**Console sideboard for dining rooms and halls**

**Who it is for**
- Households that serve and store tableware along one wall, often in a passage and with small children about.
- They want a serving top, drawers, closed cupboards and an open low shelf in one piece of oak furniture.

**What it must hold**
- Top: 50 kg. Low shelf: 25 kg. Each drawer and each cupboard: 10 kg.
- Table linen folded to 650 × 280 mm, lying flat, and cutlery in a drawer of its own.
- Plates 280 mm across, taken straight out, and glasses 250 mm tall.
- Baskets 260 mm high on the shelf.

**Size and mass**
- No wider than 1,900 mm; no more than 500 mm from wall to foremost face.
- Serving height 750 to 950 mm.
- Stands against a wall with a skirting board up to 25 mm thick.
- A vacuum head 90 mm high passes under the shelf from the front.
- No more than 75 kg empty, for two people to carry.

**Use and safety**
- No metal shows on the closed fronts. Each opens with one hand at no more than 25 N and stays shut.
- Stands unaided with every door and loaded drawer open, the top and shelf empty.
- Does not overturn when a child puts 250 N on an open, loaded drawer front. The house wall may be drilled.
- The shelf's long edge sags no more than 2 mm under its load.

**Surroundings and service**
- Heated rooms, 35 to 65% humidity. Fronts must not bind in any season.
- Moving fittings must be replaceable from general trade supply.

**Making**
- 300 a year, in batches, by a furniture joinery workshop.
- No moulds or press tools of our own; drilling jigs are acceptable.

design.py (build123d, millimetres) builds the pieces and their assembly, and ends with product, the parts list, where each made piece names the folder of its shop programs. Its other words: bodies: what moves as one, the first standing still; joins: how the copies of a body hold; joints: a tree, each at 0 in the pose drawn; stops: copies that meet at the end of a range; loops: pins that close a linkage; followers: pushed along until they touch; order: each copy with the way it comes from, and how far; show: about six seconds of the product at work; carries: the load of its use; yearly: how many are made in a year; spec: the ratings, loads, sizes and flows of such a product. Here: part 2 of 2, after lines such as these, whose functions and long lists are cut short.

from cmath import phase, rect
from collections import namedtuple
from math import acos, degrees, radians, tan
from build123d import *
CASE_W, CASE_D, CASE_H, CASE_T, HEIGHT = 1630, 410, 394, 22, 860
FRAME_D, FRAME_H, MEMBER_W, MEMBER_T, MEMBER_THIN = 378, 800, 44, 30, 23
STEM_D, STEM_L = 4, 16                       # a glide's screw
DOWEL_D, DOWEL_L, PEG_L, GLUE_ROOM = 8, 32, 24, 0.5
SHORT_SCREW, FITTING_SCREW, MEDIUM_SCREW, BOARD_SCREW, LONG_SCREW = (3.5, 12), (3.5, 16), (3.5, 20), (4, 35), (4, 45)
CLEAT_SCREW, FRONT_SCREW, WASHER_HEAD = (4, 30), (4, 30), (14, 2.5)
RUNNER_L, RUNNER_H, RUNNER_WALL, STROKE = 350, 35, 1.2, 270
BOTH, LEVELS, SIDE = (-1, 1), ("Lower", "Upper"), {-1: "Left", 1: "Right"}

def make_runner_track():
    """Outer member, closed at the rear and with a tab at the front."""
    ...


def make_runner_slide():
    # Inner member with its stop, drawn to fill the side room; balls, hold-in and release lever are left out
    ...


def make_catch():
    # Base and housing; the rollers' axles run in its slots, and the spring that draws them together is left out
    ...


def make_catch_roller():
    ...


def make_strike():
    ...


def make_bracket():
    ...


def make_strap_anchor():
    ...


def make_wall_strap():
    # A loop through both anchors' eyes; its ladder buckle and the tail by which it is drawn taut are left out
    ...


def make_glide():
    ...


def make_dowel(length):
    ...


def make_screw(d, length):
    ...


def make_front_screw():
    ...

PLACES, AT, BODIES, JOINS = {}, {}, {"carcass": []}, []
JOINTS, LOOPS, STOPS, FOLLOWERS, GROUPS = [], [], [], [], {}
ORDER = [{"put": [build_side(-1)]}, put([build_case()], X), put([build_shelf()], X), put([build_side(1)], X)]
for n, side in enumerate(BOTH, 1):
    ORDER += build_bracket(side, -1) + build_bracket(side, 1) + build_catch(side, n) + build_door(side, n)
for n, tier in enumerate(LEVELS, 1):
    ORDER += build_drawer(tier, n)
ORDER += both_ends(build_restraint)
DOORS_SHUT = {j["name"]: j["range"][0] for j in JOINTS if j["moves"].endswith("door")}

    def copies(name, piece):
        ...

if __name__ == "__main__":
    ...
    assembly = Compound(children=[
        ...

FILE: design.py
        *copies("Runner track", make_runner_track()),  # Runner track
        *copies("Runner slide", make_runner_slide()),  # Runner slide
        *copies("Catch", make_catch()),  # Catch
        *copies("Catch roller", make_catch_roller()),  # Catch roller
        *copies("Strike", make_strike()),  # Strike
        *copies("Bracket", make_bracket()),  # Bracket

        *copies("Strap anchor", make_strap_anchor()),  # Strap anchor
        *copies("Wall strap", make_wall_strap()),  # Wall strap
        *copies("Glide", make_glide()),  # Glide
        *copies("Dowel", make_dowel(DOWEL_L)),  # Dowel
        *copies("Short dowel", make_dowel(PEG_L)),  # Short dowel
        *copies("Screw 3.5x12", make_screw(*SHORT_SCREW)),  # Screw 3.5x12
        *copies("Screw 3.5x16", make_screw(*FITTING_SCREW)),  # Screw 3.5x16
        *copies("Screw 3.5x20", make_screw(*MEDIUM_SCREW)),  # Screw 3.5x20
        *copies("Screw 4x30", make_screw(*CLEAT_SCREW)),  # Screw 4x30
        *copies("Screw 4x35", make_screw(*BOARD_SCREW)),  # Screw 4x35
        *copies("Screw 4x45", make_screw(*LONG_SCREW)),  # Screw 4x45
        *copies("Front screw", make_front_screw()),  # Front screw
    ])


def made(material, finish, *names):
    return {n: {"folder": n.lower().replace(" ", "_").replace("-", "_"), "material": material, "finish": finish} for n in names}


def bought(unit, material, finish, *names):
    return {n: {"bought": unit, "material": material, "finish": finish} for n in names}


def tiers(*names):
    return [f"{level} {name}" for name in names for level in LEVELS]


PALE, STAINED = "#d8c3a5 oak", "#a8907c oak"
product = {
    "name": "Oak console sideboard",
    "yearly": 300,

    "pieces": {
        **made("plywood", PALE, "Top", "Bottom", "Case end", "Partition", "Cupboard floor", "Back", "Shelf", "Slat"),
        **made("oak", PALE, "Stop strip", "Back stile", "Back cleat", "Left-hand upright", "Right-hand upright",
               "Top rail", "Floor rail", "Stretcher", *tiers("door panel", "drawer panel"),
               "Long case lipping", "Short case lipping", "Long shelf lipping", "Short shelf lipping",
               "Partition lipping", "Floor lipping", "Slat lipping"),
        **made("plywood", STAINED, "Left door", "Right door"),
        **made("oak", STAINED, "Long door lipping", "Short door lipping", *tiers("drawer backing")),
        **made("maple", "maple", *tiers("box front", "box back", "box side")),
        **made("plywood", "maple", "Box bottom"),
        **bought("concealed cup hinge 35 mm, inset, 95 degrees, with mounting plate", "steel DC01", "nickel",
                 "Hinge arm", "Inner link", "Outer link", "Hinge cup"),
        **bought("ball-bearing drawer slide 35 x 350, three-quarter extension, 45 kg, with release lever and a hold-in of 15 N a pair",
                 "steel DC01", "zinc steel", "Runner track", "Runner slide"),
        **bought("double roller catch 15 N", "steel DC01", "nickel", "Catch"),
        **bought("double roller catch 15 N", "acetal (POM)", "white plastic", "Catch roller"),
        **bought("slotted spear strike for a double roller catch", "steel DC01", "nickel", "Strike"),
        **bought("angle bracket 22 x 22 x 18", "steel DC01", "nickel", "Bracket"),
        **bought("anti-tip eye plate for 20 webbing", "steel DC01", "zinc steel", "Strap anchor"),
        **bought("anti-tip strap 1200 x 20, webbing with ladder buckle, 500 N, with wall fixings", "PA6", "black plastic", "Wall strap"),
        "Front screw": {"bought": "washer-head drawer front screw 4 x 30, head 14", "material": "bolt steel 23MnB4", "finish": "zinc steel",
                        "threads": [{"male": True, "d": FRONT_SCREW[0], "pitch": -1.8, "from": [0, 0, 0], "to": [0, 0, -FRONT_SCREW[1]]}]},
        # the glide's screw is steel
        "Glide": {"bought": "screw-in furniture glide 25 x 6", "material": "PA6", "finish": "grey plastic",
                  "threads": [{"male": True, "d": STEM_D, "pitch": -1.8, "from": [0, 0, 0], "to": [0, 0, -STEM_L]}]},
        **bought("wooden dowel 8 x 32", "beech", "beech", "Dowel"),
        **bought("wooden dowel 8 x 24", "beech", "beech", "Short dowel"),
        **{name: {"bought": name.replace("Screw", "WOOD")} for name in PLACES if name.startswith("Screw")},
    },
    "bodies": BODIES, "joins": JOINS, "joints": JOINTS, "loops": LOOPS, "stops": STOPS,
    "followers": FOLLOWERS, "order": [*GROUPS.values(), *ORDER],

    "show": [{"move": DOORS_SHUT, "seconds": 1.6},
             {"move": {"Upper drawer": STROKE}, "seconds": 1},
             {"move": {"Upper drawer": 0, "Lower drawer": STROKE}, "seconds": 1.2},
             {"move": {"Lower drawer": 0}, "seconds": 1},
             {"move": dict.fromkeys(DOORS_SHUT, 0), "seconds": 1.6}],
    "carries": [{"on": ["Top-1"], "newtons": 500}, {"on": ["Shelf-1"], "newtons": 250},
                *[{"on": [f"{piece}-{n}"], "newtons": 100} for piece in ("Box bottom", "Cupboard floor") for n in (1, 2)]],
    "spec": {"size": [CASE_W + 2 * MEMBER_T, None, HEIGHT]},
}
